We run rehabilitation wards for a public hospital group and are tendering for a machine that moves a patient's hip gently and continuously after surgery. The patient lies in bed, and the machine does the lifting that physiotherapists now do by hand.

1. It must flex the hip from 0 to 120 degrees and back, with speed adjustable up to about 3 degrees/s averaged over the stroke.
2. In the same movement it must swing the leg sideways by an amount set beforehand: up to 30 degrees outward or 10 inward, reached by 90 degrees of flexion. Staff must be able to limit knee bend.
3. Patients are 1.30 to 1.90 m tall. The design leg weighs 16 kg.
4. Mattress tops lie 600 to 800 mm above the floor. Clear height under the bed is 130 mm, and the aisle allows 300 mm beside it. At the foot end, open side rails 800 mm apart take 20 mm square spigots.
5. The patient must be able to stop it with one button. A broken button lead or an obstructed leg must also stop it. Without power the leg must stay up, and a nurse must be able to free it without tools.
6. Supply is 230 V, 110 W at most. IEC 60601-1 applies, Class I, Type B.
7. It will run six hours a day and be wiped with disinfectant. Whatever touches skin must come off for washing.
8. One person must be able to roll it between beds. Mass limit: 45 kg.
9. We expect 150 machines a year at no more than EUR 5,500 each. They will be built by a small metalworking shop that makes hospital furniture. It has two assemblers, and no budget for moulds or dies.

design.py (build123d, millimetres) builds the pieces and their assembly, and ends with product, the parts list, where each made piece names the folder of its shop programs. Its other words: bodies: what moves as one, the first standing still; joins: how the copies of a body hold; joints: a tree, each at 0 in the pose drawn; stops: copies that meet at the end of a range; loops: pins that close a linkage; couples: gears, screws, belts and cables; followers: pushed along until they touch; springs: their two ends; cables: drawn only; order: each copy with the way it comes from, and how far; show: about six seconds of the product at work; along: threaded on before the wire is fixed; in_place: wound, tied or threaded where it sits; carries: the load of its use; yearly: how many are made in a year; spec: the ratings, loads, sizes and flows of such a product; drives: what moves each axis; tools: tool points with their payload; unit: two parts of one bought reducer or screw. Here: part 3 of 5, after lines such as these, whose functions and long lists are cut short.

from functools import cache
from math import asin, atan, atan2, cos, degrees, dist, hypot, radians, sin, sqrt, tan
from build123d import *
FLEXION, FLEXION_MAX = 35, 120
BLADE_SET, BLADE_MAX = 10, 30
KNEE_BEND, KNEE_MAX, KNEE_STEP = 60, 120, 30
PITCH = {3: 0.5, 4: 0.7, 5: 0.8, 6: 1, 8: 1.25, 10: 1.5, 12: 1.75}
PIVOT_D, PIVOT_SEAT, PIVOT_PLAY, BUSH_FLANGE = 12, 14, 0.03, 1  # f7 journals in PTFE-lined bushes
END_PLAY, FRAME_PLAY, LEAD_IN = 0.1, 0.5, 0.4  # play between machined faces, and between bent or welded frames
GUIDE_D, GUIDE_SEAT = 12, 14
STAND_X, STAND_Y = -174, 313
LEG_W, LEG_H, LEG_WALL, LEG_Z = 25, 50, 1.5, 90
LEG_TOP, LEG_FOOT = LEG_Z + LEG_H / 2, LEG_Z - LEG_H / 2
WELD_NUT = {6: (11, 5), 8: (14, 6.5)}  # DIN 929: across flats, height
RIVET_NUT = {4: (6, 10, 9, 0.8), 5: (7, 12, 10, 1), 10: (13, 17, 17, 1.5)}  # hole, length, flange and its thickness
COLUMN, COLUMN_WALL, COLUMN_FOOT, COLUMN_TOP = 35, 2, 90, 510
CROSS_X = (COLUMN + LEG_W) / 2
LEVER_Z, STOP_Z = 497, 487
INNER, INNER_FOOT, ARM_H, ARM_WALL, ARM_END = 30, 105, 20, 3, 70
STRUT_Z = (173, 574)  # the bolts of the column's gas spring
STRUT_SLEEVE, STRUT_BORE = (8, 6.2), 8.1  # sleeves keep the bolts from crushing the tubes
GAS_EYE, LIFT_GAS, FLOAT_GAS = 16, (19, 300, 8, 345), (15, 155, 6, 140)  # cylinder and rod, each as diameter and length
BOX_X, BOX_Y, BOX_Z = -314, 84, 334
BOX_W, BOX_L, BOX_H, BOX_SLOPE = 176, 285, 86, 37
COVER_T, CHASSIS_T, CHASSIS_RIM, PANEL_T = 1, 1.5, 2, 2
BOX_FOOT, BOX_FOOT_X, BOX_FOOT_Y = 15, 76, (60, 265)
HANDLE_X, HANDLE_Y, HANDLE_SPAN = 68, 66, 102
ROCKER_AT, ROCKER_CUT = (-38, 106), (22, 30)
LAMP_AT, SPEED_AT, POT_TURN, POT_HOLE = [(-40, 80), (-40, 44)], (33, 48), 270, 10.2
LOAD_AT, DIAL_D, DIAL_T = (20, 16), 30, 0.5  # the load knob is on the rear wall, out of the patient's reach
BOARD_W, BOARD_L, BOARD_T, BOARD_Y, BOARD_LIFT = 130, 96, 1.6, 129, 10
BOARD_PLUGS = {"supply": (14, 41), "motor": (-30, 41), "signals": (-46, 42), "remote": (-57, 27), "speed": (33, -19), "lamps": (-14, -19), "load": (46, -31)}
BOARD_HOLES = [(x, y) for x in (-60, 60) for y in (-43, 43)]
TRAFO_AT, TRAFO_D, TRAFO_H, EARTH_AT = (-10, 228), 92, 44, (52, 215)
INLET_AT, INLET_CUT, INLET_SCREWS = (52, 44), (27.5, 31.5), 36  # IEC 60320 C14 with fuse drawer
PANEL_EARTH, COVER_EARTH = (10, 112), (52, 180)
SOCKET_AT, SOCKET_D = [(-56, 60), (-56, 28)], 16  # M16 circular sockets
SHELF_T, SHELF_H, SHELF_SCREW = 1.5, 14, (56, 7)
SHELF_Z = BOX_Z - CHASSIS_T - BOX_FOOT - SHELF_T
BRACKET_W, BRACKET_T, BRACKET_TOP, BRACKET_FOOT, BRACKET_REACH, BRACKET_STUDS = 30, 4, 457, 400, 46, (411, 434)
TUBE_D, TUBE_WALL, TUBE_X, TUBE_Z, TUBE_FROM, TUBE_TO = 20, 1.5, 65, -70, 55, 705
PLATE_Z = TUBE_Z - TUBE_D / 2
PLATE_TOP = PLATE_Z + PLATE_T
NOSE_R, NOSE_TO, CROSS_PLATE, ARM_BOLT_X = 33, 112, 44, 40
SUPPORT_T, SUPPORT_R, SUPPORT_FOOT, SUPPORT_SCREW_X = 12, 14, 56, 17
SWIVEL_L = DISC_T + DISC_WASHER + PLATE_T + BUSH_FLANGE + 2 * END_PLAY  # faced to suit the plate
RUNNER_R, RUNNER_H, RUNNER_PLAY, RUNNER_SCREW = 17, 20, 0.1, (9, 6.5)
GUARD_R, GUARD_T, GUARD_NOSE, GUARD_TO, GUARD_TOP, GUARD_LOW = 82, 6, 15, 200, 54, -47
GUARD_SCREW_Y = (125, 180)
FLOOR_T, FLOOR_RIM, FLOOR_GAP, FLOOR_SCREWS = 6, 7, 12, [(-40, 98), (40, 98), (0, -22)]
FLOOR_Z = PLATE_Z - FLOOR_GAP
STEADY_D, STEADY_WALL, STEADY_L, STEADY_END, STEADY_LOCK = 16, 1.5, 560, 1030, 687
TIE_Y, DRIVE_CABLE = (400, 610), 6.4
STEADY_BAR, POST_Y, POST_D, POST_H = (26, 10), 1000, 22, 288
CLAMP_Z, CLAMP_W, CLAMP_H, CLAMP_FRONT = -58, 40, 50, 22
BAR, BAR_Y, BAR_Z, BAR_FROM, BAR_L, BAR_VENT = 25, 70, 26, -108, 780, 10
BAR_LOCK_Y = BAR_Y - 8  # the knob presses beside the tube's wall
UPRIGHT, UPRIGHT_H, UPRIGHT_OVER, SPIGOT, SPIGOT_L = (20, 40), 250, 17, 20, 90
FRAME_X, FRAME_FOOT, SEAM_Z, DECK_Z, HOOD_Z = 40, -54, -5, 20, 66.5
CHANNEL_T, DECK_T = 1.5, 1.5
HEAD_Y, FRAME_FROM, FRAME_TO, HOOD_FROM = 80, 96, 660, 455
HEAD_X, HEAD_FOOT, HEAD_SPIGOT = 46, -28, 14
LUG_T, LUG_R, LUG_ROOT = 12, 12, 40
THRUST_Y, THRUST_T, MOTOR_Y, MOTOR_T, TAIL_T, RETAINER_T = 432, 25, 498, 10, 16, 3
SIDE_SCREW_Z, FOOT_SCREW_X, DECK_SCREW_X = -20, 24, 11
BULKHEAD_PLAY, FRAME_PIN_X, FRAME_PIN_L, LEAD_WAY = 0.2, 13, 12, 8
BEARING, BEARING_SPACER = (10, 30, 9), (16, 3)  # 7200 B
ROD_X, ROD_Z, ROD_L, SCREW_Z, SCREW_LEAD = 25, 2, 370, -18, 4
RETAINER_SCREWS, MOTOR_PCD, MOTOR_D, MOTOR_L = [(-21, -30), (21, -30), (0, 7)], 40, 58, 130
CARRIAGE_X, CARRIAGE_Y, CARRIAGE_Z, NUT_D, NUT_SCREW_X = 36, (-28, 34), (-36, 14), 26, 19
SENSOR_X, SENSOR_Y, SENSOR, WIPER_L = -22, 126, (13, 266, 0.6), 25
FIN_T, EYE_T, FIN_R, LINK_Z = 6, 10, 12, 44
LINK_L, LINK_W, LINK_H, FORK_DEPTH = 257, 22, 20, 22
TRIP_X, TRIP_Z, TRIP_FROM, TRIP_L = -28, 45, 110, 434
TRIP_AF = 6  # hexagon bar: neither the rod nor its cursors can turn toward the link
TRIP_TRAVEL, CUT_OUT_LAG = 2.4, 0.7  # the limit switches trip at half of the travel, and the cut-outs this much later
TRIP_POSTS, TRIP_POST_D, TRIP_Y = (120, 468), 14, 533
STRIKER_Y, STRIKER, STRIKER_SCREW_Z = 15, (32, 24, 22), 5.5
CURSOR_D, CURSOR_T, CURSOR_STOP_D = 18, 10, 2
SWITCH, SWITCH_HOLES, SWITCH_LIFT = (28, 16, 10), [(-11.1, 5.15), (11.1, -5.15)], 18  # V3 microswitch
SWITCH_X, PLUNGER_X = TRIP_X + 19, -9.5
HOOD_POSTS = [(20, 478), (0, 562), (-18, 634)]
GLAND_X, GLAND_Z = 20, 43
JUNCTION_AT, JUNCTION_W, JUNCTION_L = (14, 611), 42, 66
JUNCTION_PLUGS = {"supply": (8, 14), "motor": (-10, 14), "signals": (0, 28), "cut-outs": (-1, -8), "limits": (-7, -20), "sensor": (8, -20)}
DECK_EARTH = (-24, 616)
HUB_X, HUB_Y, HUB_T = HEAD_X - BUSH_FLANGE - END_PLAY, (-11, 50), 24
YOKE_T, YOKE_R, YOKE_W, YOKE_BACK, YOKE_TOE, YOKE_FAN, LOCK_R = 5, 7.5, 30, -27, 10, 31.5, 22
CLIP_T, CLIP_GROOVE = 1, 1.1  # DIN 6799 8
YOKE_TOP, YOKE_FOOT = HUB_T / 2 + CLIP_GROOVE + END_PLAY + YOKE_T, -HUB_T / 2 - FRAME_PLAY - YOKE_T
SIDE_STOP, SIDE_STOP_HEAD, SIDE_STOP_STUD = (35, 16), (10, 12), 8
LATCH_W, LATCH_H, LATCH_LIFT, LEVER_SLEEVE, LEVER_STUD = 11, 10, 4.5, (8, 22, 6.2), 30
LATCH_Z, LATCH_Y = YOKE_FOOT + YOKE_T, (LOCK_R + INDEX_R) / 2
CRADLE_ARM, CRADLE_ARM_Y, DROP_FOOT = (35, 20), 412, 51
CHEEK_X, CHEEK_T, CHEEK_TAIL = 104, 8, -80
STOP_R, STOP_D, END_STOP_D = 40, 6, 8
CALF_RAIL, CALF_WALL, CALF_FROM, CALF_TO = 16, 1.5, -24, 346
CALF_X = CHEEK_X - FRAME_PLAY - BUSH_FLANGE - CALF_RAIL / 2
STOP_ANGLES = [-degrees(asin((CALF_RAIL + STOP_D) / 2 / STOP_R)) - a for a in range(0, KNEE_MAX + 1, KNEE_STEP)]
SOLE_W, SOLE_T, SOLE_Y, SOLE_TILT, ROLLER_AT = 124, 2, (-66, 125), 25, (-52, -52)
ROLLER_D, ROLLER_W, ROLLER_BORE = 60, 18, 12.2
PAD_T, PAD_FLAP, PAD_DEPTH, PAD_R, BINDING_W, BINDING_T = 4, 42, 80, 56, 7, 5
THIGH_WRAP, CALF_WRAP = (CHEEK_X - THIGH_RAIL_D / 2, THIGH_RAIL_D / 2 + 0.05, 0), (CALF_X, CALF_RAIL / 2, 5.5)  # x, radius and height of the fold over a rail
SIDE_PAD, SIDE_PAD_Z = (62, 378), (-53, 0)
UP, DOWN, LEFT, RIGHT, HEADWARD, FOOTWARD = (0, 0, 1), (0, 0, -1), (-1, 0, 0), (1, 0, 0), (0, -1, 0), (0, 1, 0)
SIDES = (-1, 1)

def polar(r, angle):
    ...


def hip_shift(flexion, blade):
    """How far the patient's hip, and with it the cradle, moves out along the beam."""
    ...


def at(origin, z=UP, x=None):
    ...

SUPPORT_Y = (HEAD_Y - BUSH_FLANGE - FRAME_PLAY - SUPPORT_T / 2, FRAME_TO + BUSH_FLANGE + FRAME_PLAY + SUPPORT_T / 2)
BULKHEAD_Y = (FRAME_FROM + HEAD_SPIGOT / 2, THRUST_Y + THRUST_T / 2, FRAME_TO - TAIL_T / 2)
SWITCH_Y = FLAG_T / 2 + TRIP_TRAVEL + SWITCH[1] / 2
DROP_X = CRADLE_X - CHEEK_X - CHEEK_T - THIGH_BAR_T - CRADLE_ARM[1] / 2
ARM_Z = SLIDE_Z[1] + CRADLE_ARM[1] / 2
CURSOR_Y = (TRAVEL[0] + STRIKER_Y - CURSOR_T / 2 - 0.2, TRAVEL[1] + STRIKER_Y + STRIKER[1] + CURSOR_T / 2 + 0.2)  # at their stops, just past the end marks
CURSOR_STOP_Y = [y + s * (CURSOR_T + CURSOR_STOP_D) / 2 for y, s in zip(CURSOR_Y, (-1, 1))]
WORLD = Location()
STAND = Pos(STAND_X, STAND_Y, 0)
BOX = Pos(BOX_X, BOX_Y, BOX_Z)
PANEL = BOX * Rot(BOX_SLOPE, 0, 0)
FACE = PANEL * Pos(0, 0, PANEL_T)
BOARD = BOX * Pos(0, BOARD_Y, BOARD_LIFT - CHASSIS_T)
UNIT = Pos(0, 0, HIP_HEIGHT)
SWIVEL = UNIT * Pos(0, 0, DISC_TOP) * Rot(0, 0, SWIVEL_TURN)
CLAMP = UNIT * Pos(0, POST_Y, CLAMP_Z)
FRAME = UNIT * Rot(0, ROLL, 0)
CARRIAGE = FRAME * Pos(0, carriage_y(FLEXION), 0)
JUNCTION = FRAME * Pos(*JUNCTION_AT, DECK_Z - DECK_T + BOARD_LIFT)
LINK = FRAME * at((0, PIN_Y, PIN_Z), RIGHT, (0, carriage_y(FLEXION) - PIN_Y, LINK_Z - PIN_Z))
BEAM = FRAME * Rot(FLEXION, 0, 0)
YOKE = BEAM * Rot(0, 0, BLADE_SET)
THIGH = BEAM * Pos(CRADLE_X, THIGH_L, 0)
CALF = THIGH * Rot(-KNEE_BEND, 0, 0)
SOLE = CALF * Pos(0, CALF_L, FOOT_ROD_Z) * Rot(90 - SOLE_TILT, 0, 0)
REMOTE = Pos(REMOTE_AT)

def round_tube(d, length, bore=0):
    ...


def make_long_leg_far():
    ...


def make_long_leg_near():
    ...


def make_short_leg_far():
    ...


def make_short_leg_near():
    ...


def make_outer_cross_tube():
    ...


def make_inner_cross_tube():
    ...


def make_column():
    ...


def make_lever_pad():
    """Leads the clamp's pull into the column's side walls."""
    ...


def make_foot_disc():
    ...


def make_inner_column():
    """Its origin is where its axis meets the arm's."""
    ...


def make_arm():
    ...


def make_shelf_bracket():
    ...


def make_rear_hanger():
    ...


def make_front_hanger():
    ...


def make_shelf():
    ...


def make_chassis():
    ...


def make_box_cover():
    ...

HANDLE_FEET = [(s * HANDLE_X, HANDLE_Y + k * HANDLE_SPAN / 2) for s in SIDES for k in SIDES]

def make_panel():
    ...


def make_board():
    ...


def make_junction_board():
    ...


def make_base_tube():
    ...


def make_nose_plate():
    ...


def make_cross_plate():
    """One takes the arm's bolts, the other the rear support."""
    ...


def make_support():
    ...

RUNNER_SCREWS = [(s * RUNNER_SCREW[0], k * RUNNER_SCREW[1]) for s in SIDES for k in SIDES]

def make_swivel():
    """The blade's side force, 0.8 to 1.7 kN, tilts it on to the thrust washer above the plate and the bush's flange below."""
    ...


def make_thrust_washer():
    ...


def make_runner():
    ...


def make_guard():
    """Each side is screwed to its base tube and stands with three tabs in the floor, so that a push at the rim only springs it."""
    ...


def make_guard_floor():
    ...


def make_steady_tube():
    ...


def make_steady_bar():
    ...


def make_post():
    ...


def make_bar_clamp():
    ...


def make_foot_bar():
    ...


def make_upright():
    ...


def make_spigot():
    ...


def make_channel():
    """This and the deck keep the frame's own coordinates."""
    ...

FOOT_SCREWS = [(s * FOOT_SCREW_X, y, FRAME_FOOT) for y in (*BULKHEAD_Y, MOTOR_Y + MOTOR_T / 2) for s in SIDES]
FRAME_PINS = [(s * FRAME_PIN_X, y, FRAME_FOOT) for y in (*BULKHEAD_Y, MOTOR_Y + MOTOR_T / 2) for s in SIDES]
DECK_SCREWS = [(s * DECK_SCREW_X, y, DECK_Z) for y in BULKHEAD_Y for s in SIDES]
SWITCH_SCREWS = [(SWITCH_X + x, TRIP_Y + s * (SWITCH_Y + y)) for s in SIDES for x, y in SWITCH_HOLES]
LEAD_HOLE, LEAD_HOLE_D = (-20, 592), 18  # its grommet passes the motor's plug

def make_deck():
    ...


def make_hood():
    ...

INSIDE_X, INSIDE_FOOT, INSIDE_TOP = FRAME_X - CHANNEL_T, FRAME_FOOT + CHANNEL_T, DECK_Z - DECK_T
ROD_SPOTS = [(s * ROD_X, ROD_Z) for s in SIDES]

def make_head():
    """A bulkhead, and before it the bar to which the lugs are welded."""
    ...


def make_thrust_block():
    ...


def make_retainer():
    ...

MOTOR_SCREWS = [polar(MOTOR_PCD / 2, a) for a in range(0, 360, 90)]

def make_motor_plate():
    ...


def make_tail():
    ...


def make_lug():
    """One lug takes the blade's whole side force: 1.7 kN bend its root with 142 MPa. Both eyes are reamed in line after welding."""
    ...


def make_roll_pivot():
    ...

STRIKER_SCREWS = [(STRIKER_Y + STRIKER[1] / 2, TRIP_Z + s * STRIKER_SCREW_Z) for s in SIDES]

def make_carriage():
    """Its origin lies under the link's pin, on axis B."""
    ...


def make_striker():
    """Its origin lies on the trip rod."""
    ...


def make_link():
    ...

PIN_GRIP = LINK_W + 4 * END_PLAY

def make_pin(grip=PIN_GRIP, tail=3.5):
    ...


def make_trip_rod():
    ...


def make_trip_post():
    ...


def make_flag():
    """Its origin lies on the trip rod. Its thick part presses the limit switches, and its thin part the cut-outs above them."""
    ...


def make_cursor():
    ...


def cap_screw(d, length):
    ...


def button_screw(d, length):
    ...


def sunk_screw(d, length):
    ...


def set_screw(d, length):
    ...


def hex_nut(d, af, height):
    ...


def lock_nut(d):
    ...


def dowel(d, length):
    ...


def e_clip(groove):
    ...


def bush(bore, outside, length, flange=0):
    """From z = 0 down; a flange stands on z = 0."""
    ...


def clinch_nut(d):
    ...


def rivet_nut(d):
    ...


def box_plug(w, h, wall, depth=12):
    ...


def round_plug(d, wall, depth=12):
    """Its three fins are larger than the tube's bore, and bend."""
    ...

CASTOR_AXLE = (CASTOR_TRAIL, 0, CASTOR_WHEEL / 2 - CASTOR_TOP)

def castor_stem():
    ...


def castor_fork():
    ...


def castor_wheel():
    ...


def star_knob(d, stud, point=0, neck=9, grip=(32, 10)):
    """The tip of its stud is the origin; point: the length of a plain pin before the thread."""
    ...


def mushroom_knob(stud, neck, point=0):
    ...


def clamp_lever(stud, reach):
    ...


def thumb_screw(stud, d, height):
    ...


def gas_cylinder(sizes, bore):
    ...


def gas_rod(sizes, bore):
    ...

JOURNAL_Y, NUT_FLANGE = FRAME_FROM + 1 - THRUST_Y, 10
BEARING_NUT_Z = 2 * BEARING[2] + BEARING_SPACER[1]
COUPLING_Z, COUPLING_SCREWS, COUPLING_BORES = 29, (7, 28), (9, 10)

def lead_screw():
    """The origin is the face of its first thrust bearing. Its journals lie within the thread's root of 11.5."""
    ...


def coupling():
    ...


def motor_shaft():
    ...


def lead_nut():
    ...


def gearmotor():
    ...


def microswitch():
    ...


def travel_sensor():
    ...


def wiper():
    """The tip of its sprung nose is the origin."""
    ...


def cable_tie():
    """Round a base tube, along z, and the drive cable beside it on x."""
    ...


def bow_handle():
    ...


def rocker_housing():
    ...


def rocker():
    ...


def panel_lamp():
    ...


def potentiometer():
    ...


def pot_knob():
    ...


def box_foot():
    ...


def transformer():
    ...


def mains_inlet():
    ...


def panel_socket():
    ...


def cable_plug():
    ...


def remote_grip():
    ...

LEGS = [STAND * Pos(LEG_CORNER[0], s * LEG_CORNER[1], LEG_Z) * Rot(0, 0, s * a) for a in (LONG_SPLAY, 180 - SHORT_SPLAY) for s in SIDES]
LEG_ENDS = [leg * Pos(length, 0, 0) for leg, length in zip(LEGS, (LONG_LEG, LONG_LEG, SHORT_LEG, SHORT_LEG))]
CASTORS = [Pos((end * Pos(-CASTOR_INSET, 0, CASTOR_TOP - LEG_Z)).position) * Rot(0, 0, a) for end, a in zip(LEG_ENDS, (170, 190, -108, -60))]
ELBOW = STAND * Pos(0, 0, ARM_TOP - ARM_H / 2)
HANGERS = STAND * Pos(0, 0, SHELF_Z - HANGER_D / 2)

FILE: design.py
UPRIGHTS = [CLAMP * Pos(x, BAR_Y, BAR_Z + UPRIGHT_OVER) for x in (BAR_FROM - UPRIGHT[0] / 2, BAR_FROM + BAR_L + UPRIGHT[0] / 2)]
SPINDLE = FRAME * at((0, THRUST_Y, SCREW_Z), FOOTWARD, RIGHT)
MOTOR = FRAME * at((0, MOTOR_Y + MOTOR_T, SCREW_Z), HEADWARD, RIGHT)
NUT = CARRIAGE * at((0, CARRIAGE_Y[1], SCREW_Z), FOOTWARD, RIGHT)
CURSORS = [FRAME * at((TRIP_X, y, TRIP_Z), FOOTWARD, RIGHT) for y in CURSOR_Y]
SWITCH_Z = [DECK_Z + SWITCH_LIFT + (k + 0.5) * SWITCH[2] for k in range(2)]  # limit switches, cut-outs
SWITCHES = [FRAME * Pos(SWITCH_X, TRIP_Y + s * SWITCH_Y, z) * Rot(90 - 90 * s, 0, 0) for z in SWITCH_Z for s in SIDES]
HIP_PIVOTS = [BEAM * at((s * HUB_X, 0, 0), (s, 0, 0)) for s in SIDES]
LATCH = BEAM * Pos(0, 0, LATCH_Z)
LINK_PINS = [LINK * at((x, 0, s * (LINK_W / 2 + END_PLAY)), (0, 0, s), RIGHT) for x, s in zip((0, LINK_L), SIDES)]
KNEE_PINS = [THIGH * at((s * (CHEEK_X + CHEEK_T + END_PLAY), 0, 0), (s, 0, 0), FOOTWARD) for s in SIDES]
ARM_CORNER = BEAM * Pos(DROP_X, CRADLE_ARM_Y, ARM_Z)
ROLLERS = [SOLE * at((s * SOLE_W / 2, *ROLLER_AT), (s, 0, 0)) for s in SIDES]
KNEE_STOP_X = CALF_X - CALF_RAIL / 2 + 2
KNEE_STOPS = [THIGH * at((s * KNEE_STOP_X, *polar(STOP_R, STOP_ANGLES[KNEE_BEND // KNEE_STEP])), (s, 0, 0)) for s in SIDES]
BLADE_LEVER = LATCH * Pos(0, LOCK_R, LATCH_H + LEVER_SLEEVE[1])
SIDE_STOP_AT = BEAM * at((-SIDE_STOP[0], SIDE_STOP[1], -HUB_T / 2), DOWN)
GUARD_NUTS = [UNIT * at((s * (GUARD_R - GUARD_T), y, TUBE_Z), (s, 0, 0)) for s in SIDES for y in GUARD_SCREW_Y]
SIDE_PADS = [CALF * at((s * (CALF_X + CALF_RAIL / 2 + BINDING_T + PAD_T / 2), SIDE_PAD[0], SIDE_PAD_Z[1]), RIGHT, FOOTWARD) for s in SIDES]
VENT = CLAMP * at((BAR_FROM + BAR_VENT, BAR_Y - BAR / 2 - RIVET_NUT[4][3], BAR_Z), HEADWARD)
FLAP = THIGH * Pos(THIGH_WRAP[0] + THIGH_WRAP[1] + BINDING_T, 0, -BINDING_T / 2)
EARTHS = [BOX * Pos(*EARTH_AT), PANEL * at((*PANEL_EARTH, 0), DOWN), FRAME * Pos(*DECK_EARTH, DECK_Z), BOX * at((*COVER_EARTH, BOX_H - COVER_T), DOWN)]
INLET = BOX * at((INLET_AT[0], BOX_L, INLET_AT[1]), FOOTWARD, RIGHT)
DIAL = BOX * at((LOAD_AT[0], BOX_L + DIAL_T, LOAD_AT[1]), FOOTWARD, RIGHT)
SOCKETS = [BOX * at((x, BOX_L, z), FOOTWARD) for x, z in SOCKET_AT]
WASHER = {5: (10, 1, 5.3), 6: (12, 1.6, 6.4), 8: (16, 1.6, 8.4)}  # ISO 7089: outside, thickness, bore
SAFETY_WASHER, WIDE_WASHER = (13, 1.2, 8.4), (15, 1.2, 5.3)
BLADE_PIN = YOKE * Pos(0, 0, YOKE_TOP + END_PLAY)
ARM_BOLTS = [UNIT * at((s * ARM_BOLT_X, STAND_Y, PLATE_Z - ARM_WALL), DOWN) for s in SIDES]
SPRING_PIN = (4, FRAME_PIN_L, 2.4)
SPRING_POINT = 12  # the root knob's point passes through the gas spring's eye
WASHER_T, ROLLER_SLEEVE = WASHER[8][1], ROLLER_W + 0.6

STEEL, STRONG, SHEET, STAINLESS = "mild steel S235", "structural steel S355", "steel DC01", "stainless steel 304"
ALUMINIUM, ACETAL, CLOTH = "aluminium 6061-T6", "acetal (POM)", "fabric"
WHITE, CHROME, BRIGHT, ANODISED, BLACK, RED = "#f4f3f5 paint", "chrome", "stainless steel", "anodised aluminium", "black plastic", "#c8201c anodised aluminium"
SMOKED, GREY, TEAL = "#b49488 clear", "#98a2b6 fabric", "#2a9dc4 fabric"


def made(folder, material, finish):
    return {"folder": folder, "material": material, "finish": finish}


def bought(name, material, finish, *threads, grams=None):
    return {"bought": name, "material": material, "finish": finish, **({"grams": grams} if grams else {}), **({"threads": list(threads)} if threads else {})}


def female(d, z0, z1, xy=(0, 0), pitch=None):
    return {"male": False, "d": d, "pitch": pitch or PITCH[d], "from": [*xy, z0], "to": [*xy, z1]}


def male(d, z0, z1, pitch=None):
    return {**female(d, z0, z1, pitch=pitch), "male": True}


def copies(piece, *numbers):
    """Copies 1 to n of a piece, or those from one number to another."""
    return [f"{piece}-{k}" for k in range(numbers[0] if len(numbers) > 1 else 1, numbers[-1] + 1)]


def spot(frame, point=(0, 0, 0)):
    return list((frame * Pos(*point)).position)


def way(frame, direction):
    return list((frame * Pos(*direction)).position - frame.position)


def joint(name, kind, on, moves, frame, point, axis, **more):
    return {"name": name, "type": kind, "on": on, "moves": moves, "at": spot(frame, point), "axis": way(frame, axis), **more}


def joined(how, piece, *others):
    return [[piece, other, how] for other in others]


def paired(how, pieces, others):
    return [[a, b, how] for a, b in zip(pieces, others)]


def first(name):
    return {"put": [name]}


def put(frame, side, travel, *names):
    return {"put": list(names), "from": way(frame, side), "travel": travel}


def each(frame, sides, travel, names):
    """The copies come in equal lots from the sides given."""
    lot = len(names) // len(sides)
    return [put(frame, side, travel, *names[k * lot : (k + 1) * lot]) for k, side in enumerate(sides)]


def slid(frame, name, *moves):
    return {"put": [name], "path": [way(frame, move) for move in moves]}


def group(name, *steps):
    return {"group": name, "steps": list(steps)}


def pose(seconds, flexion, blade, knee=0):
    shift = hip_shift(flexion, blade)
    slide = {"float": min(shift, 0), "run-out": max(shift, 0)}
    return {"move": {"flexion": flexion - FLEXION, "blade": blade - BLADE_SET, "knee": KNEE_BEND - knee, **slide}, "seconds": seconds}


def set_blade(blade):
    """With the leg level: lift the latch, turn the blade, let go."""
    return [{"move": {"latch": LATCH_LIFT}, "seconds": 0.1}, pose(0.2, 0, blade), {"move": {"latch": 0}, "seconds": 0.1}]


def cable(d, finish, *stages):
    """Each stage: a body, its frame, and points with the cable's direction there."""
    return {"d": d, "finish": finish, "through": [[body, spot(frame, p), way(frame, toward)] for body, frame, *points in stages for p, toward in points]}


LEG_COPIES = ["Long leg near-1", "Long leg far-1", "Short leg near-1", "Short leg far-1"]
ORIGIN, BOTH, ENDS = (0, 0, 0), (LEFT, RIGHT), (HEADWARD, FOOTWARD)
KNEE_STOP_OUT = 360 * (CHEEK_X - KNEE_STOP_X) / PITCH[8]
SIDE_STOP_OUT = 360 * (SIDE_STOP_STUD + YOKE_T + 1) / PITCH[4]

# Supply: 230 V from the inlet, fused T1A in both poles, through both poles of the rocker to the transformer; its 20 V, 6 A winding feeds the board.
# 27 V, 3.5 A from the board's rectifier: fuse T5A, safety relay, run lamp, chopper, reversing relay, two cores of the drive cable, junction board, both cut-outs, motor.
# A cut-out opens the motor's line just past the set angle, whatever the board does; a diode across it lets the motor run back only.
# 5 V, 30 mA from the board's regulator: controller, load trip, speed and load pots, power lamp, and by five cores of the drive cable the limit switches and the travel sensor.
# The safety relay holds itself in through the remote's closed contact. A press, a broken lead or the load trip drops it, and only a new start pulse pulls it in.
# The sensor reads the carriage, and from it the board sets the load trip by angle and direction, without the controller. Flexing, it allows 185 N m at most,
# 71 at 90 degrees and 31 at 120; lowering the leg, 55. The load knob scales these down to 43% for a light or a fresh hip.
# Below the trip, the controller reverses where the load is 30 N m over the last stroke's, or under half of it; restarted after a trip, it backs off.
# That, the speed and the reversal at the limit switches lie in its firmware, which is no part of this design. There is no brake or fan.
# Without power the thigh knobs free the cradle from its arm.
# Earth: inlet to the chassis stud, and from there to the studs of panel and cover, and by the drive cable to the stud on the deck.
BROWN, BLUE, EARTH, SHEATH = "brown plastic", "blue plastic", "#9bbf1e plastic", "light grey plastic"
RED_WIRE, BLACK_WIRE, WHITE_WIRE = "red plastic", "black plastic", "white plastic"
INLET_BACK, SOCKET_BACK, PLUG_END = BOX_L - 22, BOX_L - 12, 39
CORNER_X, CORNER_Z = 2.4 - INSIDE_X, INSIDE_FOOT + 2.4
BEHIND_COLUMN, UNDER_BASE = STAND_Y + COLUMN / 2 + 14, PLATE_Z - DRIVE_CABLE / 2


def pad(name, dx=0):
    """A plug's pad on the board, in the box's coordinates."""
    x, y = BOARD_PLUGS[name]
    return x + dx, BOARD_Y + y, BOARD_LIFT - CHASSIS_T + BOARD_T


def junction_pad(name, dx=0):
    """A plug's pad on the junction board, in the frame's coordinates."""
    x, y = JUNCTION_PLUGS[name]
    return JUNCTION_AT[0] + x + dx, JUNCTION_AT[1] + y, INSIDE_TOP + BOARD_LIFT + BOARD_T


def slack(x, y, z, r):
    """A level turn of spare lead that is entered and left toward the foot end, and sinks by 4 mm."""
    return [((x + r - r * cos(radians(a)), y + r * sin(radians(a)), z - a / 90), (sin(radians(a)), cos(radians(a)), 0)) for a in range(0, 361, 90)]


def mains_pair(s, colour):
    """One core from the inlet to its pole of the rocker, and on to the transformer."""
    x, tab = ROCKER_AT[0] + s * 5.5, PANEL_T - 27
    return [
        cable(2.2, colour, ("stand", BOX, ((INLET_AT[0] + s * 7, INLET_BACK, INLET_AT[1] + 5), HEADWARD), ((-56 - s * 1.5, 236 + s * 1.5, 77), (-1, -0.3, 0)), ((-70 - s * 1.5, 190, 77), HEADWARD), ((x, 128, 58), (0, -1, -0.4))), ("stand", PANEL, ((x, ROCKER_AT[1] + 6.4, tab), HEADWARD))),
        cable(2.2, colour, ("stand", PANEL, ((x, ROCKER_AT[1] - 6, tab - 1), (0, 1, -3))), ("stand", BOX, *slack(-36 - s * 1.5, 150, 54, 16 + s * 1.5), ((TRAFO_AT[0] - 8 - s * 3, TRAFO_AT[1] - 28, TRAFO_H), (0, 1, -1)))),
    ]


def switch_lead(level, s, k, colour):
    """From a tab of a limit switch (level 0) or a cut-out (level 1) to its pole of their plug."""
    y, z, pole = TRIP_Y + s * SWITCH_Y + k * 4, SWITCH_Z[level], s + k / 2
    plug, pitch, d = (("limits", 2.5, 1.4), ("cut-outs", 3.96, 2))[level]
    lane = 24 - 2.2 * pole
    return cable(d, colour, ("frame", FRAME, ((SWITCH_X + SWITCH[0] / 2 + 8, y, z), RIGHT), ((lane, y + 12, z + 4), FOOTWARD), ((lane, 572, z + 5), FOOTWARD), (junction_pad(plug, -pitch * pole), DOWN)))


CABLES = [
    *mains_pair(1, BROWN),
    *mains_pair(-1, BLUE),
    cable(2.2, EARTH, ("stand", BOX, ((INLET_AT[0], INLET_BACK, INLET_AT[1] - 9), HEADWARD), ((EARTH_AT[0], EARTH_AT[1] + 4, 1.3), (0, -1, -0.2)))),
    cable(2.2, EARTH, ("stand", BOX, ((EARTH_AT[0], EARTH_AT[1] - 4, 1.3), (0, -1, 0.2)), ((EARTH_AT[0] - 2, 190, 26), UP), ((20, 215, 56), (-1, 0.5, 0)), ((SOCKET_AT[0][0] + 4, SOCKET_BACK, SOCKET_AT[0][1]), FOOTWARD))),
    cable(2.2, EARTH, ("stand", BOX, ((EARTH_AT[0] + 4, EARTH_AT[1], 1.3), (1, 0, 0.2)), ((EARTH_AT[0] + 22, 250, 30), (0, 0, 1)), ((EARTH_AT[0] + 22, 215, 72), HEADWARD), ((40, 125, 68), (-1, -1, 0))), ("stand", PANEL, ((PANEL_EARTH[0] + 4, PANEL_EARTH[1], -1.3), (-1, 0, 0.2)))),
    cable(2.2, EARTH, ("stand", BOX, ((EARTH_AT[0] - 4, EARTH_AT[1], 1.3), (-1, 0, 0.3)), ((EARTH_AT[0] - 8, 185, 30), (0, -1, 1)), ((EARTH_AT[0] - 8, 150, 60), UP), ((0, 175, 80), (-0.3, 1, 0)), ((COVER_EARTH[0] - 4, COVER_EARTH[1], BOX_H - COVER_T - 1.3), (1, 0, 0.3)))),
    *[cable(2.4, RED_WIRE, ("stand", BOX, ((TRAFO_AT[0] + 16 + s * 2.5, TRAFO_AT[1] - 25, TRAFO_H), (0, -1, 1)), (pad("supply", s * 1.98), DOWN))) for s in SIDES],
    *[cable(2, colour, ("stand", BOX, (pad("motor", s * 1.98), UP), ((-46 + s * 2, 205, 58), (-0.5, 1, 0)), ((SOCKET_AT[0][0] + s * 1.5, SOCKET_BACK, SOCKET_AT[0][1] + 4), FOOTWARD))) for s, colour in zip(SIDES, (RED_WIRE, BLACK_WIRE))],
    cable(3.6, SHEATH, ("stand", BOX, (pad("signals"), UP), ((-62, 205, 50), (-0.3, 1, 0.2)), ((SOCKET_AT[0][0], SOCKET_BACK, SOCKET_AT[0][1] - 3), FOOTWARD))),
    cable(2.6, SHEATH, ("stand", BOX, (pad("remote"), UP), ((-68, 182, 32), FOOTWARD), ((SOCKET_AT[1][0], SOCKET_BACK, SOCKET_AT[1][1]), FOOTWARD))),

    *[
        cable(1.2, colour, ("stand", BOX, (pad("speed", 2.5 * k), UP), ((SPEED_AT[0] + 3 * k, 160, 44), FOOTWARD), ((SPEED_AT[0] + 3 * k, 172, 54), UP), ((SPEED_AT[0] + 3 * k, 160, 62), HEADWARD), ((SPEED_AT[0] + 3 * k, 90, 44), (0, -1, -0.5))), ("stand", PANEL, ((SPEED_AT[0] + 4 * k, SPEED_AT[1] + 12, -7), HEADWARD)))
        for k, colour in ((-1, BLACK_WIRE), (0, WHITE_WIRE), (1, RED_WIRE))
    ],
    *[
        cable(1.2, colour, ("stand", BOX, (pad("lamps", 2.5 * (2 * k + s / 2 - 1)), UP), ((2 + 4 * k + s, 160, 60), FOOTWARD), ((2 + 4 * k + s, 168, 67), UP), ((2 + 4 * k + s, 160, 74), HEADWARD), ((-18 + 4 * k + s, 96, 36 - 4 * k), (-0.6, -1, -0.6))), ("stand", PANEL, ((x + s * 1.5, y, PANEL_T - 14), (0, -1, 1))))
        for k, (x, y) in enumerate(LAMP_AT)
        for s, colour in zip(SIDES, (RED_WIRE, BLACK_WIRE))
    ],
    *[
        cable(1.2, colour, ("stand", BOX, (pad("load", 1.25 * s), UP), ((56 + s, 122, 26), (0.3, 1, 0)), ((68 + s, 188, 20), (0, 1, -0.3)), ((64 + s, 250 + s, 8), (-0.7, 1, 0)), ((LOAD_AT[0] + 12, BOX_L - 8.5, LOAD_AT[1] + s), LEFT)))
        for s, colour in zip(SIDES, (WHITE_WIRE, BLACK_WIRE))
    ],
    # The drive cable, 8 x 0.5, hangs free from its plug to the first tie for the column's travel, and from the second to the gland for axis B
    cable(
        DRIVE_CABLE,
        SHEATH,
        ("stand", SOCKETS[0], ((0, 0, PLUG_END), UP)),
        ("stand", BOX, ((-20, BOX_L + 90, 38), (1, 0, -1))),
        ("lift", WORLD, ((STAND_X - 10, BEHIND_COLUMN + 20, BOX_Z + 38), (0.5, -1, 2)), ((STAND_X, BEHIND_COLUMN, COLUMN_TOP + 40), UP)),
        ("lift", UNIT, ((STAND_X + 45, BEHIND_COLUMN, UNDER_BASE), RIGHT), ((TUBE_X - 50, BEHIND_COLUMN, UNDER_BASE), RIGHT), *[((TUBE_X, y, UNDER_BASE), FOOTWARD) for y in TIE_Y]),
        ("lift", UNIT, ((TUBE_X - 25, SUPPORT_Y[1] + 30, UNDER_BASE), FOOTWARD), ((36, FRAME_TO + 90, -20), UP)),
        ("frame", FRAME, ((GLAND_X, FRAME_TO + 24, GLAND_Z), HEADWARD), ((GLAND_X, FRAME_TO - 10, GLAND_Z), HEADWARD), (junction_pad("supply"), (0, -1, -2))),
    ),
    cable(3, SHEATH, ("frame", FRAME, ((GLAND_X - 1, FRAME_TO - 8, GLAND_Z), HEADWARD), (junction_pad("signals"), (-0.3, -0.3, -1)))),
    cable(2, EARTH, ("frame", FRAME, ((GLAND_X - 1, FRAME_TO - 8, GLAND_Z + 1), HEADWARD), ((-8, 630, 46), (-1, -1, -0.5)), ((DECK_EARTH[0] + 4, DECK_EARTH[1], DECK_Z + 1.3), (-1, 0, -0.4)))),
    *[
        cable(2, colour, ("frame", FRAME, (junction_pad("motor", s * 1.98), UP), ((LEAD_HOLE[0] + 12 + s * 1.5, 608, 50), (-1, -1, 0)), ((LEAD_HOLE[0] + 2, LEAD_HOLE[1] - s * 1.3, DECK_Z + 2), DOWN), ((LEAD_HOLE[0] + 2, LEAD_HOLE[1] - s * 1.3, SCREW_Z + 22.7), DOWN)))
        for s, colour in zip(SIDES, (RED_WIRE, BLACK_WIRE))
    ],
    *[switch_lead(level, s, k, colour if s * k > 0 else BLACK_WIRE) for level, colour in enumerate((WHITE_WIRE, RED_WIRE)) for s in SIDES for k in SIDES],
    # The sensor's lead lies in the channel's corner, where two bulkheads are cut back for it
    cable(
        2.6,
        SHEATH,
        ("frame", FRAME, ((SENSOR_X, SENSOR_Y + SENSOR[1], INSIDE_FOOT + 1.4), FOOTWARD), *[((CORNER_X, y, CORNER_Z), FOOTWARD) for y in (THRUST_Y - 8, MOTOR_Y + 2 * MOTOR_T)]),
        ("frame", FRAME, ((CORNER_X + 1, LEAD_HOLE[1] - 12, SCREW_Z), (0, 0.3, 1)), ((LEAD_HOLE[0] - 3, LEAD_HOLE[1], DECK_Z), UP), ((0, LEAD_HOLE[1] - 8, 60), RIGHT), (junction_pad("sensor"), DOWN)),
    ),
    # The remote's lead, 2 x 0.25, lies over the mattress
    cable(
        4,
        SHEATH,
        ("stand", SOCKETS[1], ((0, 0, PLUG_END), UP)),
        ("stand", BOX, ((-20, BOX_L + 76, 3), RIGHT)),
        ("stand", STAND, ((15, 58, BRACKET_TOP), UP)),
        ("stand", UNIT, ((STAND_X + 70, BEHIND_COLUMN + 20, FLOOR_Z - FLOOR_T), RIGHT), ((70, BEHIND_COLUMN + 20, FLOOR_Z - FLOOR_T), RIGHT), ((130, 200, FLOOR_Z - FLOOR_T), HEADWARD), ((180, -120, FLOOR_Z - FLOOR_T), HEADWARD)),
        ("stand", REMOTE, (ORIGIN, UP)),
    ),
]

if __name__ == "__main__":
    assembly = Compound(children=[
        # Stand
        LEGS[0] * make_long_leg_near(),  # Long leg near-1
        LEGS[1] * make_long_leg_far(),  # Long leg far-1
        LEGS[2] * make_short_leg_near(),  # Short leg near-1
        LEGS[3] * make_short_leg_far(),  # Short leg far-1
        STAND * Pos(-CROSS_X, 0, LEG_TOP - LEG_W / 2) * Rot(0, 0, 90) * make_outer_cross_tube(),  # Outer cross tube-1
        STAND * Pos(CROSS_X, 0, LEG_TOP - LEG_W / 2) * Rot(0, 0, -90) * make_inner_cross_tube(),  # Inner cross tube-1
        STAND * Pos(0, 0, COLUMN_FOOT) * make_column(),  # Column-1
        STAND * Pos(0, 0, LEG_TOP) * make_foot_disc(),  # Foot disc-1
        *[p * rivet_nut(10) for p in CASTORS],  # Castor nut
        STAND * at((-COLUMN / 2, 0, LEVER_Z), LEFT, FOOTWARD) * make_lever_pad(),  # Lever pad-1
        STAND * at((0, -COLUMN / 2, STOP_Z), HEADWARD) * hex_nut(8, *WELD_NUT[8]),  # Column nut-1
        *[STAND * at((0, -COLUMN / 2, z), HEADWARD) * round_tube(6, 12) for z in BRACKET_STUDS],  # Shelf stud
        *[p * Rot(0, 90, 0) * box_plug(LEG_H, LEG_W, LEG_WALL) for p in LEG_ENDS],  # Leg plug
        *[p * castor_stem() for p in CASTORS],  # Castor stem
        *[p * castor_fork() for p in CASTORS],  # Castor fork
        *[p * at(CASTOR_AXLE, FOOTWARD) * castor_wheel() for p in CASTORS],  # Castor wheel
        STAND * at((0, 0, STRUT_Z[1]), DOWN, FOOTWARD) * gas_cylinder(LIFT_GAS, STRUT_BORE),  # Lift cylinder-1
        STAND * at((0, 0, STRUT_Z[0]), UP, FOOTWARD) * gas_rod(LIFT_GAS, STRUT_BORE),  # Lift piston-1
        STAND * at((0, -COLUMN / 2, STRUT_Z[0]), FOOTWARD) * round_tube(STRUT_SLEEVE[0], COLUMN - COLUMN_WALL, STRUT_SLEEVE[1]),  # Lower strut sleeve-1
        STAND * at((0, -COLUMN / 2, STRUT_Z[0]), HEADWARD) * button_screw(6, 45),  # Lower strut bolt-1
        *[STAND * at((0, w / 2, z), FOOTWARD) * lock_nut(6) for w, z in zip((COLUMN, INNER), STRUT_Z)],  # Strut nut
        STAND * at((0, -COLUMN / 2 - WELD_NUT[8][1], STOP_Z), HEADWARD) * cap_screw(8, 12),  # Lift stop-1
        STAND * at((-INNER / 2, 0, LEVER_Z), LEFT, UP) * clamp_lever(18, 62),  # Column lever-1
        ELBOW * make_inner_column(),  # Inner column-1
        ELBOW * make_arm(),  # Arm-1
        STAND * at((0, -INNER / 2, STRUT_Z[1]), FOOTWARD) * round_tube(STRUT_SLEEVE[0], INNER - ARM_WALL, STRUT_SLEEVE[1]),  # Upper strut sleeve-1
        STAND * at((0, -INNER / 2, STRUT_Z[1]), HEADWARD) * round_tube(*WASHER[6]),  # Strut washer-1
        STAND * at((0, -INNER / 2 - WASHER[6][1], STRUT_Z[1]), HEADWARD) * button_screw(6, 40),  # Upper strut bolt-1
        STAND * Pos(0, -COLUMN / 2, BRACKET_FOOT) * make_shelf_bracket(),  # Shelf bracket-1
        HANGERS * make_rear_hanger(),  # Rear hanger-1
        HANGERS * make_front_hanger(),  # Front hanger-1
        Pos(BOX_X, BOX_Y + BOX_L / 2, SHELF_Z) * make_shelf(),  # Shelf-1
        *[STAND * at((0, -COLUMN / 2 - BRACKET_T, z), HEADWARD) * lock_nut(6) for z in BRACKET_STUDS],  # Shelf nut
        at((BOX_X - BOX_W / 2, BOX_Y + SHELF_SCREW[0], SHELF_Z + SHELF_SCREW[1]), LEFT) * button_screw(3, 4),  # Shelf screw-1
        # Control box
        BOX * make_chassis(),  # Chassis-1
        BOX * make_box_cover(),  # Box cover-1
        PANEL * make_panel(),  # Panel-1
        *[BOX * Pos(s * BOX_FOOT_X, y, COVER_T) * clinch_nut(4) for s in SIDES for y in BOX_FOOT_Y],  # Cover nut
        *[BOX * Pos(s * BOX_FOOT_X, y, -CHASSIS_T) * box_foot() for s in SIDES for y in BOX_FOOT_Y],  # Box foot
        *[BOX * at((s * BOX_FOOT_X, y, -CHASSIS_T - 4), DOWN) * button_screw(4, 10) for s in SIDES for y in BOX_FOOT_Y],  # Foot screw
        *[FACE * Pos(s * HANDLE_X, HANDLE_Y, 0) * bow_handle() for s in SIDES],  # Handle
        *[PANEL * at((*p, -COVER_T), DOWN) * button_screw(4, 10) for p in HANDLE_FEET],  # Handle screw
        FACE * Pos(*ROCKER_AT) * rocker_housing(),  # Mains switch-1
        FACE * Pos(*ROCKER_AT) * rocker(),  # Mains rocker-1
        *[FACE * Pos(*p) * panel_lamp() for p in LAMP_AT],  # Lamp
        *[PANEL * at((*p, 0), DOWN) * hex_nut(8, 13, 4) for p in LAMP_AT],  # Lamp nut
        PANEL * Pos(*SPEED_AT) * potentiometer(),  # Speed pot-1
        PANEL * Pos(*SPEED_AT, -3.5) * round_tube(6, 22),  # Speed shaft-1
        FACE * Pos(*SPEED_AT, 0.5) * pot_knob(),  # Speed knob-1
        DIAL * Pos(0, 0, -DIAL_T - CHASSIS_T) * potentiometer(),  # Load pot-1
        DIAL * Pos(0, 0, -DIAL_T - CHASSIS_T - 3.5) * round_tube(6, 22),  # Load shaft-1
        DIAL * Pos(0, 0, -DIAL_T) * round_tube(DIAL_D, DIAL_T, POT_HOLE),  # Load dial-1
        DIAL * Pos(0, 0, 0.5) * pot_knob(),  # Load knob-1
        *[p * hex_nut(10, 16, 5) for p in (FACE * Pos(*SPEED_AT), DIAL)],  # Pot nut
        *[p * Pos(0, 0, 19.5) * round_tube(16, 2) for p in (FACE * Pos(*SPEED_AT), DIAL)],  # Knob cap
        BOARD * make_board(),  # Board-1
        *[BOARD * Pos(*p, -BOARD_LIFT) * round_tube(4.2, BOARD_LIFT, 3) for p in BOARD_HOLES],  # Board standoff
        *[BOARD * Pos(*p, BOARD_T) * button_screw(3, 6) for p in BOARD_HOLES],  # Board screw
        BOX * Pos(*TRAFO_AT) * transformer(),  # Transformer-1
        BOX * at((*TRAFO_AT, -CHASSIS_T), DOWN) * cap_screw(6, 55),  # Transformer bolt-1
        BOX * Pos(*TRAFO_AT, TRAFO_H) * round_tube(*WASHER[6]),  # Transformer washer-1
        BOX * Pos(*TRAFO_AT, TRAFO_H + WASHER[6][1]) * lock_nut(6),  # Transformer nut-1
        *[p * Pos(0, 0, -t) * round_tube(4, 12) for p, t in zip(EARTHS, (CHASSIS_T, PANEL_T, DECK_T, COVER_T))],  # Earth stud
        *[p * Pos(0, 0, 0.5) * hex_nut(4, 7, 3.2) for p in EARTHS],  # Earth nut
        *[p * round_tube(8, 0.5, 4.2) for p in EARTHS],  # Earth lug
        INLET * mains_inlet(),  # Mains inlet-1
        *[INLET * Pos(s * INLET_SCREWS / 2, 0, 3) * button_screw(3, 8) for s in SIDES],  # Inlet screw
        *[INLET * at((s * INLET_SCREWS / 2, 0, -CHASSIS_T), DOWN) * hex_nut(3, 5.5, 2.4) for s in SIDES],  # Inlet nut
        SOCKETS[0] * panel_socket(),  # Drive socket-1
        SOCKETS[0] * Pos(0, 0, 7) * cable_plug(),  # Drive plug-1
        SOCKETS[1] * panel_socket(),  # Remote socket-1
        SOCKETS[1] * Pos(0, 0, 7) * cable_plug(),  # Remote plug-1
        *[p * Pos(0, 0, -CHASSIS_T - 3) * hex_nut(SOCKET_D, 19, 3) for p in SOCKETS],  # Socket nut
        REMOTE * remote_grip(),  # Remote-1
        REMOTE * Pos(0, 0, 96) * round_tube(10, 10),  # Remote button-1
        # Base on the mattress
        *[UNIT * at((s * TUBE_X, TUBE_FROM, TUBE_Z), FOOTWARD, (0, 0, s)) * make_base_tube() for s in SIDES],  # Base tube
        UNIT * Pos(0, 0, PLATE_Z) * make_nose_plate(),  # Nose plate-1
        *[UNIT * Pos(0, y, PLATE_Z) * make_cross_plate() for y in (STAND_Y, SUPPORT_Y[1])],  # Cross plate
        *[UNIT * Pos(s * TUBE_X, STEADY_LOCK, TUBE_Z + TUBE_D / 2) * hex_nut(6, *WELD_NUT[6]) for s in SIDES],  # Tube nut
        *[UNIT * at((s * TUBE_X, TUBE_FROM, TUBE_Z), HEADWARD) * round_plug(TUBE_D, TUBE_WALL) for s in SIDES],  # Tube plug
        UNIT * Pos(ARM_END, STAND_Y, PLATE_Z - ARM_H / 2) * Rot(0, 90, 0) * box_plug(ARM_H, INNER, ARM_WALL),  # Arm end plug-1
        *[p * round_tube(*SAFETY_WASHER) for p in ARM_BOLTS],  # Safety washer
        *[p * Pos(0, 0, SAFETY_WASHER[1]) * cap_screw(8, 12) for p in ARM_BOLTS],  # Arm bolt
        *[UNIT * at((TUBE_X, y, TUBE_Z), FOOTWARD, DOWN) * cable_tie() for y in TIE_Y],  # Cable tie
        *[UNIT * Pos(0, y, 0) * Rot(0, 0, a) * make_support() for y, a in zip(SUPPORT_Y, (0, 180))],  # Support
        *[UNIT * at((0, y - s * SUPPORT_T / 2, 0), (0, -s, 0)) * bush(12, 14, 11, BUSH_FLANGE) for y, s in zip(SUPPORT_Y, SIDES)],  # Support bush
        *[UNIT * at((s * SUPPORT_SCREW_X, y, PLATE_Z), DOWN) * sunk_screw(6, 20) for y in SUPPORT_Y for s in SIDES],  # Support screw
        UNIT * at((0, 0, PLATE_Z), DOWN) * bush(12, 14, 8, BUSH_FLANGE),  # Swivel bush-1
        UNIT * Pos(0, 0, PLATE_TOP) * make_thrust_washer(),  # Thrust washer-1
        SWIVEL * make_swivel(),  # Swivel-1
        SWIVEL * at((0, 0, -SWIVEL_L), DOWN) * round_tube(18, WASHER[6][1], WASHER[6][2]),  # Swivel washer-1
        SWIVEL * at((0, 0, -SWIVEL_L - WASHER[6][1]), DOWN) * button_screw(6, 10),  # Swivel screw-1
        *[SWIVEL * Rot(0, 0, a) * make_runner() for a in (180, 0)],  # Runner
        *[SWIVEL * Pos(*p, RUNNER_H) * cap_screw(5, 25) for p in RUNNER_SCREWS],  # Runner screw
        UNIT * Pos(0, GUARD_NOSE, FLOOR_Z) * make_guard(),  # Guard-1
        *[p * Rot(180, 0, 0) * rivet_nut(5) for p in GUARD_NUTS],  # Guard nut
        *[p * Pos(0, 0, GUARD_T) * round_tube(*WIDE_WASHER) for p in GUARD_NUTS],  # Guard washer
        *[p * Pos(0, 0, GUARD_T + WIDE_WASHER[1]) * button_screw(5, 16) for p in GUARD_NUTS],  # Guard screw
        *[UNIT * Pos(*p, FLOOR_Z) * round_tube(18, FLOOR_GAP, 5.3) for p in FLOOR_SCREWS],  # Floor spacer
        UNIT * Pos(0, 0, FLOOR_Z - FLOOR_T) * make_guard_floor(),  # Guard floor-1
        *[UNIT * at((*p, FLOOR_Z - FLOOR_T), DOWN) * round_tube(*WASHER[5]) for p in FLOOR_SCREWS],  # Floor washer
        *[UNIT * at((*p, FLOOR_Z - FLOOR_T - WASHER[5][1]), DOWN) * button_screw(5, 25) for p in FLOOR_SCREWS],  # Floor screw
        *[UNIT * Pos(s * TUBE_X, STEADY_LOCK, TUBE_Z + STEADY_D / 2) * star_knob(6, 14) for s in SIDES],  # Steady knob
        *[UNIT * at((s * TUBE_X, STEADY_END, TUBE_Z), HEADWARD) * make_steady_tube() for s in SIDES],  # Steady tube
        *[UNIT * at((s * TUBE_X, STEADY_END, TUBE_Z), FOOTWARD) * round_plug(STEADY_D, STEADY_WALL) for s in SIDES],  # Steady plug
        UNIT * Pos(0, POST_Y, TUBE_Z) * make_steady_bar(),  # Steady bar-1
        UNIT * Pos(0, POST_Y, TUBE_Z + STEADY_BAR[1] / 2) * make_post(),  # Post-1
        UNIT * Pos(0, POST_Y, TUBE_Z + STEADY_BAR[1] / 2 + POST_H) * round_plug(POST_D, STEADY_WALL),  # Post plug-1
        CLAMP * make_bar_clamp(),  # Bar clamp-1
        CLAMP * at((0, -POST_D / 2, CLAMP_H / 4), HEADWARD) * star_knob(6, 14),  # Post knob-1
        CLAMP * Pos(0, BAR_LOCK_Y, BAR_Z + BAR / 2) * mushroom_knob(16, 8),  # Bar knob-1
        CLAMP * Pos(BAR_FROM, BAR_Y, BAR_Z) * make_foot_bar(),  # Foot bar-1
        VENT * Rot(180, 0, 0) * rivet_nut(4),  # Vent nut-1
        VENT * button_screw(4, 6),  # Vent screw-1
        *[p * Pos(0, 0, -UPRIGHT_H) * make_upright() for p in UPRIGHTS],  # Upright
        *[p * at((0, -UPRIGHT[1] / 2, SPIGOT - UPRIGHT_H), HEADWARD) * make_spigot() for p in UPRIGHTS],  # Spigot
        *[p * at((0, -UPRIGHT[1] / 2 - SPIGOT_L, SPIGOT - UPRIGHT_H), HEADWARD) * box_plug(SPIGOT, SPIGOT, LEG_WALL) for p in UPRIGHTS],  # Spigot plug
        *[p * end * box_plug(*UPRIGHT, LEG_WALL) for end in (WORLD, at((0, 0, -UPRIGHT_H), DOWN, RIGHT)) for p in UPRIGHTS],  # Upright plug
        # Rocking frame and drive
        FRAME * make_channel(),  # Channel-1
        FRAME * make_deck(),  # Deck-1
        FRAME * make_hood(),  # Hood-1
        FRAME * Pos(0, HEAD_Y, 0) * make_head(),  # Head-1
        FRAME * Pos(0, THRUST_Y, 0) * make_thrust_block(),  # Thrust block-1
        FRAME * Pos(0, MOTOR_Y, 0) * make_motor_plate(),  # Motor plate-1
        FRAME * Pos(0, FRAME_TO - TAIL_T, 0) * make_tail(),  # Tail-1
        *[FRAME * at((0, y, 0), out) * make_roll_pivot() for y, out in zip((HEAD_Y, FRAME_TO), ENDS)],  # Roll pivot
        *[FRAME * Pos(p) * round_tube(*SPRING_PIN) for p in FRAME_PINS],  # Frame pin
        *[FRAME * at((s * FRAME_X, y, SIDE_SCREW_Z), (s, 0, 0)) * button_screw(5, 10) for s in SIDES for y in BULKHEAD_Y[:2]],  # Side screw
        *[FRAME * at(p, DOWN) * button_screw(5, 10) for p in FOOT_SCREWS],  # Channel screw
        *[FRAME * Pos(p) * button_screw(4, 8) for p in DECK_SCREWS],  # Deck screw
        *[FRAME * at((s * HEAD_X - (s < 0) * LUG_T, 0, 0), RIGHT, FOOTWARD) * make_lug() for s in SIDES],  # Lug
        *[FRAME * at((s * HEAD_X, 0, 0), (-s, 0, 0)) * bush(12, 14, 11, BUSH_FLANGE) for s in SIDES],  # Lug bush
        *[FRAME * at((x, THRUST_Y + THRUST_T, z), HEADWARD) * dowel(GUIDE_D, ROD_L) for x, z in ROD_SPOTS],  # Guide rod
        *[FRAME * Pos(x, BULKHEAD_Y[1], z + GUIDE_D / 2 + 10) * set_screw(5, 10) for x, z in ROD_SPOTS],  # Rod set screw
        FRAME * at((0, FRAME_FROM + HEAD_SPIGOT, SCREW_Z), FOOTWARD) * bush(10, 12, 10),  # Journal bush-1
        *[SPINDLE * Pos(0, 0, z) * round_tube(BEARING[1], BEARING[2], 18.5) for z in (0, BEARING[2])],  # Bearing outer ring
        *[SPINDLE * Pos(0, 0, z) * round_tube(18.3, BEARING[2], BEARING[0]) for z in (0, BEARING[2])],  # Bearing inner ring
        *[SPINDLE * Pos(0, 0, z) * round_tube(*BEARING_SPACER, BEARING[0] + 0.1) for z in (-BEARING_SPACER[1], 2 * BEARING[2])],  # Bearing spacer
        FRAME * at((0, THRUST_Y, SCREW_Z), HEADWARD, RIGHT) * make_retainer(),  # Retainer-1
        *[FRAME * at((x, THRUST_Y - RETAINER_T, z), HEADWARD) * button_screw(4, 10) for x, z in RETAINER_SCREWS],  # Retainer screw
        SPINDLE * lead_screw(),  # Lead screw-1
        NUT * lead_nut(),  # Lead nut-1
        SPINDLE * Pos(0, 0, BEARING_NUT_Z) * round_tube(18, 7.6, BEARING[0]),  # Bearing nut-1
        SPINDLE * Pos(0, 0, COUPLING_Z) * coupling(),  # Coupling-1
        *[SPINDLE * at((0, 1 - d / 2 - 10, COUPLING_Z + z), HEADWARD) * set_screw(5, 10) for d, z in zip(COUPLING_BORES, COUPLING_SCREWS)],  # Coupling screw
        MOTOR * gearmotor(),  # Gearmotor-1
        MOTOR * motor_shaft(),  # Motor shaft-1
        *[MOTOR * Pos(*p, MOTOR_T) * cap_screw(5, 16) for p in MOTOR_SCREWS],  # Motor screw
        CARRIAGE * make_carriage(),  # Carriage-1
        *[CARRIAGE * at((x, y, z), (0, s, 0)) * bush(12, 14, 20) for y, s in zip(CARRIAGE_Y, SIDES) for x, z in ROD_SPOTS],  # Carriage bush
        *[NUT * Pos(s * NUT_SCREW_X, 0, NUT_FLANGE) * cap_screw(5, 20) for s in SIDES],  # Nut screw
        FRAME * Pos(SENSOR_X, SENSOR_Y, INSIDE_FOOT) * travel_sensor(),  # Travel sensor-1
        CARRIAGE * Pos(SENSOR_X, 0, INSIDE_FOOT + SENSOR[2]) * wiper(),  # Wiper-1
        LINK * Pos(0, 0, 4) * bush(10, 12, 8),  # Link bush-1
        LINK * Pos(LINK_L, 0, FIN_T / 2) * bush(10, 12, FIN_T),  # Fin bush-1
        LINK * make_link(),  # Link-1
        *[p * make_pin() for p in LINK_PINS],  # Link pin
        *[p * Pos(0, 0, -PIN_GRIP - CLIP_T) * e_clip(8) for p in LINK_PINS],  # Link clip
        # Trip rod and switches
        CARRIAGE * Pos(TRIP_X, STRIKER_Y, TRIP_Z) * make_striker(),  # Striker-1
        *[CARRIAGE * at((FIN_T / 2, *p), RIGHT) * cap_screw(4, 16) for p in STRIKER_SCREWS],  # Striker screw
        FRAME * at((TRIP_X, TRIP_FROM, TRIP_Z), FOOTWARD, RIGHT) * make_trip_rod(),  # Trip rod-1
        *[FRAME * Pos(TRIP_X, y, TRIP_Z - TRIP_AF) * round_tube(CURSOR_STOP_D, 2 * TRIP_AF, 1.2) for y in CURSOR_STOP_Y],  # Cursor stop
        *[FRAME * Pos(TRIP_X, y, DECK_Z) * make_trip_post() for y in TRIP_POSTS],  # Trip post
        *[FRAME * at((*p, INSIDE_TOP), DOWN) * button_screw(4, 8) for p in [(TRIP_X, y) for y in TRIP_POSTS] + HOOD_POSTS],  # Post screw
        CURSORS[0] * make_cursor(),  # Flexion cursor-1
        CURSORS[1] * make_cursor(),  # Extension cursor-1
        *[p * at((0, -TRIP_AF / 2 - 8, 0), HEADWARD) * thumb_screw(8, 10, 4) for p in CURSORS],  # Cursor screw
        FRAME * Pos(TRIP_X, TRIP_Y, TRIP_Z) * make_flag(),  # Flag-1
        FRAME * Pos(TRIP_X, TRIP_Y, TRIP_Z + TRIP_AF / 2 + 10) * set_screw(4, 10),  # Flag screw-1
        *[p * Pos(0, 0, -SWITCH[2] / 2) * microswitch() for p in SWITCHES[:2]],  # Limit switch
        *[p * at((PLUNGER_X, -SWITCH[1] / 2 - TRIP_TRAVEL, 0), FOOTWARD) * round_tube(3, 4) for p in SWITCHES[:2]],  # Switch plunger
        *[p * Pos(0, 0, -SWITCH[2] / 2) * microswitch() for p in SWITCHES[2:]],  # Cut-out switch
        *[p * at((PLUNGER_X, -SWITCH[1] / 2 - TRIP_TRAVEL, 0), FOOTWARD) * round_tube(3, 4) for p in SWITCHES[2:]],  # Cut-out plunger
        *[FRAME * at((*p, INSIDE_TOP), DOWN) * clinch_nut(3) for p in SWITCH_SCREWS],  # Deck nut
        *[FRAME * Pos(*p, DECK_Z) * round_tube(6, SWITCH_LIFT, 3.2) for p in SWITCH_SCREWS],  # Switch spacer
        *[FRAME * Pos(*p, DECK_Z + SWITCH_LIFT + 2 * SWITCH[2]) * cap_screw(3, 45) for p in SWITCH_SCREWS],  # Switch screw
        JUNCTION * make_junction_board(),  # Junction board-1
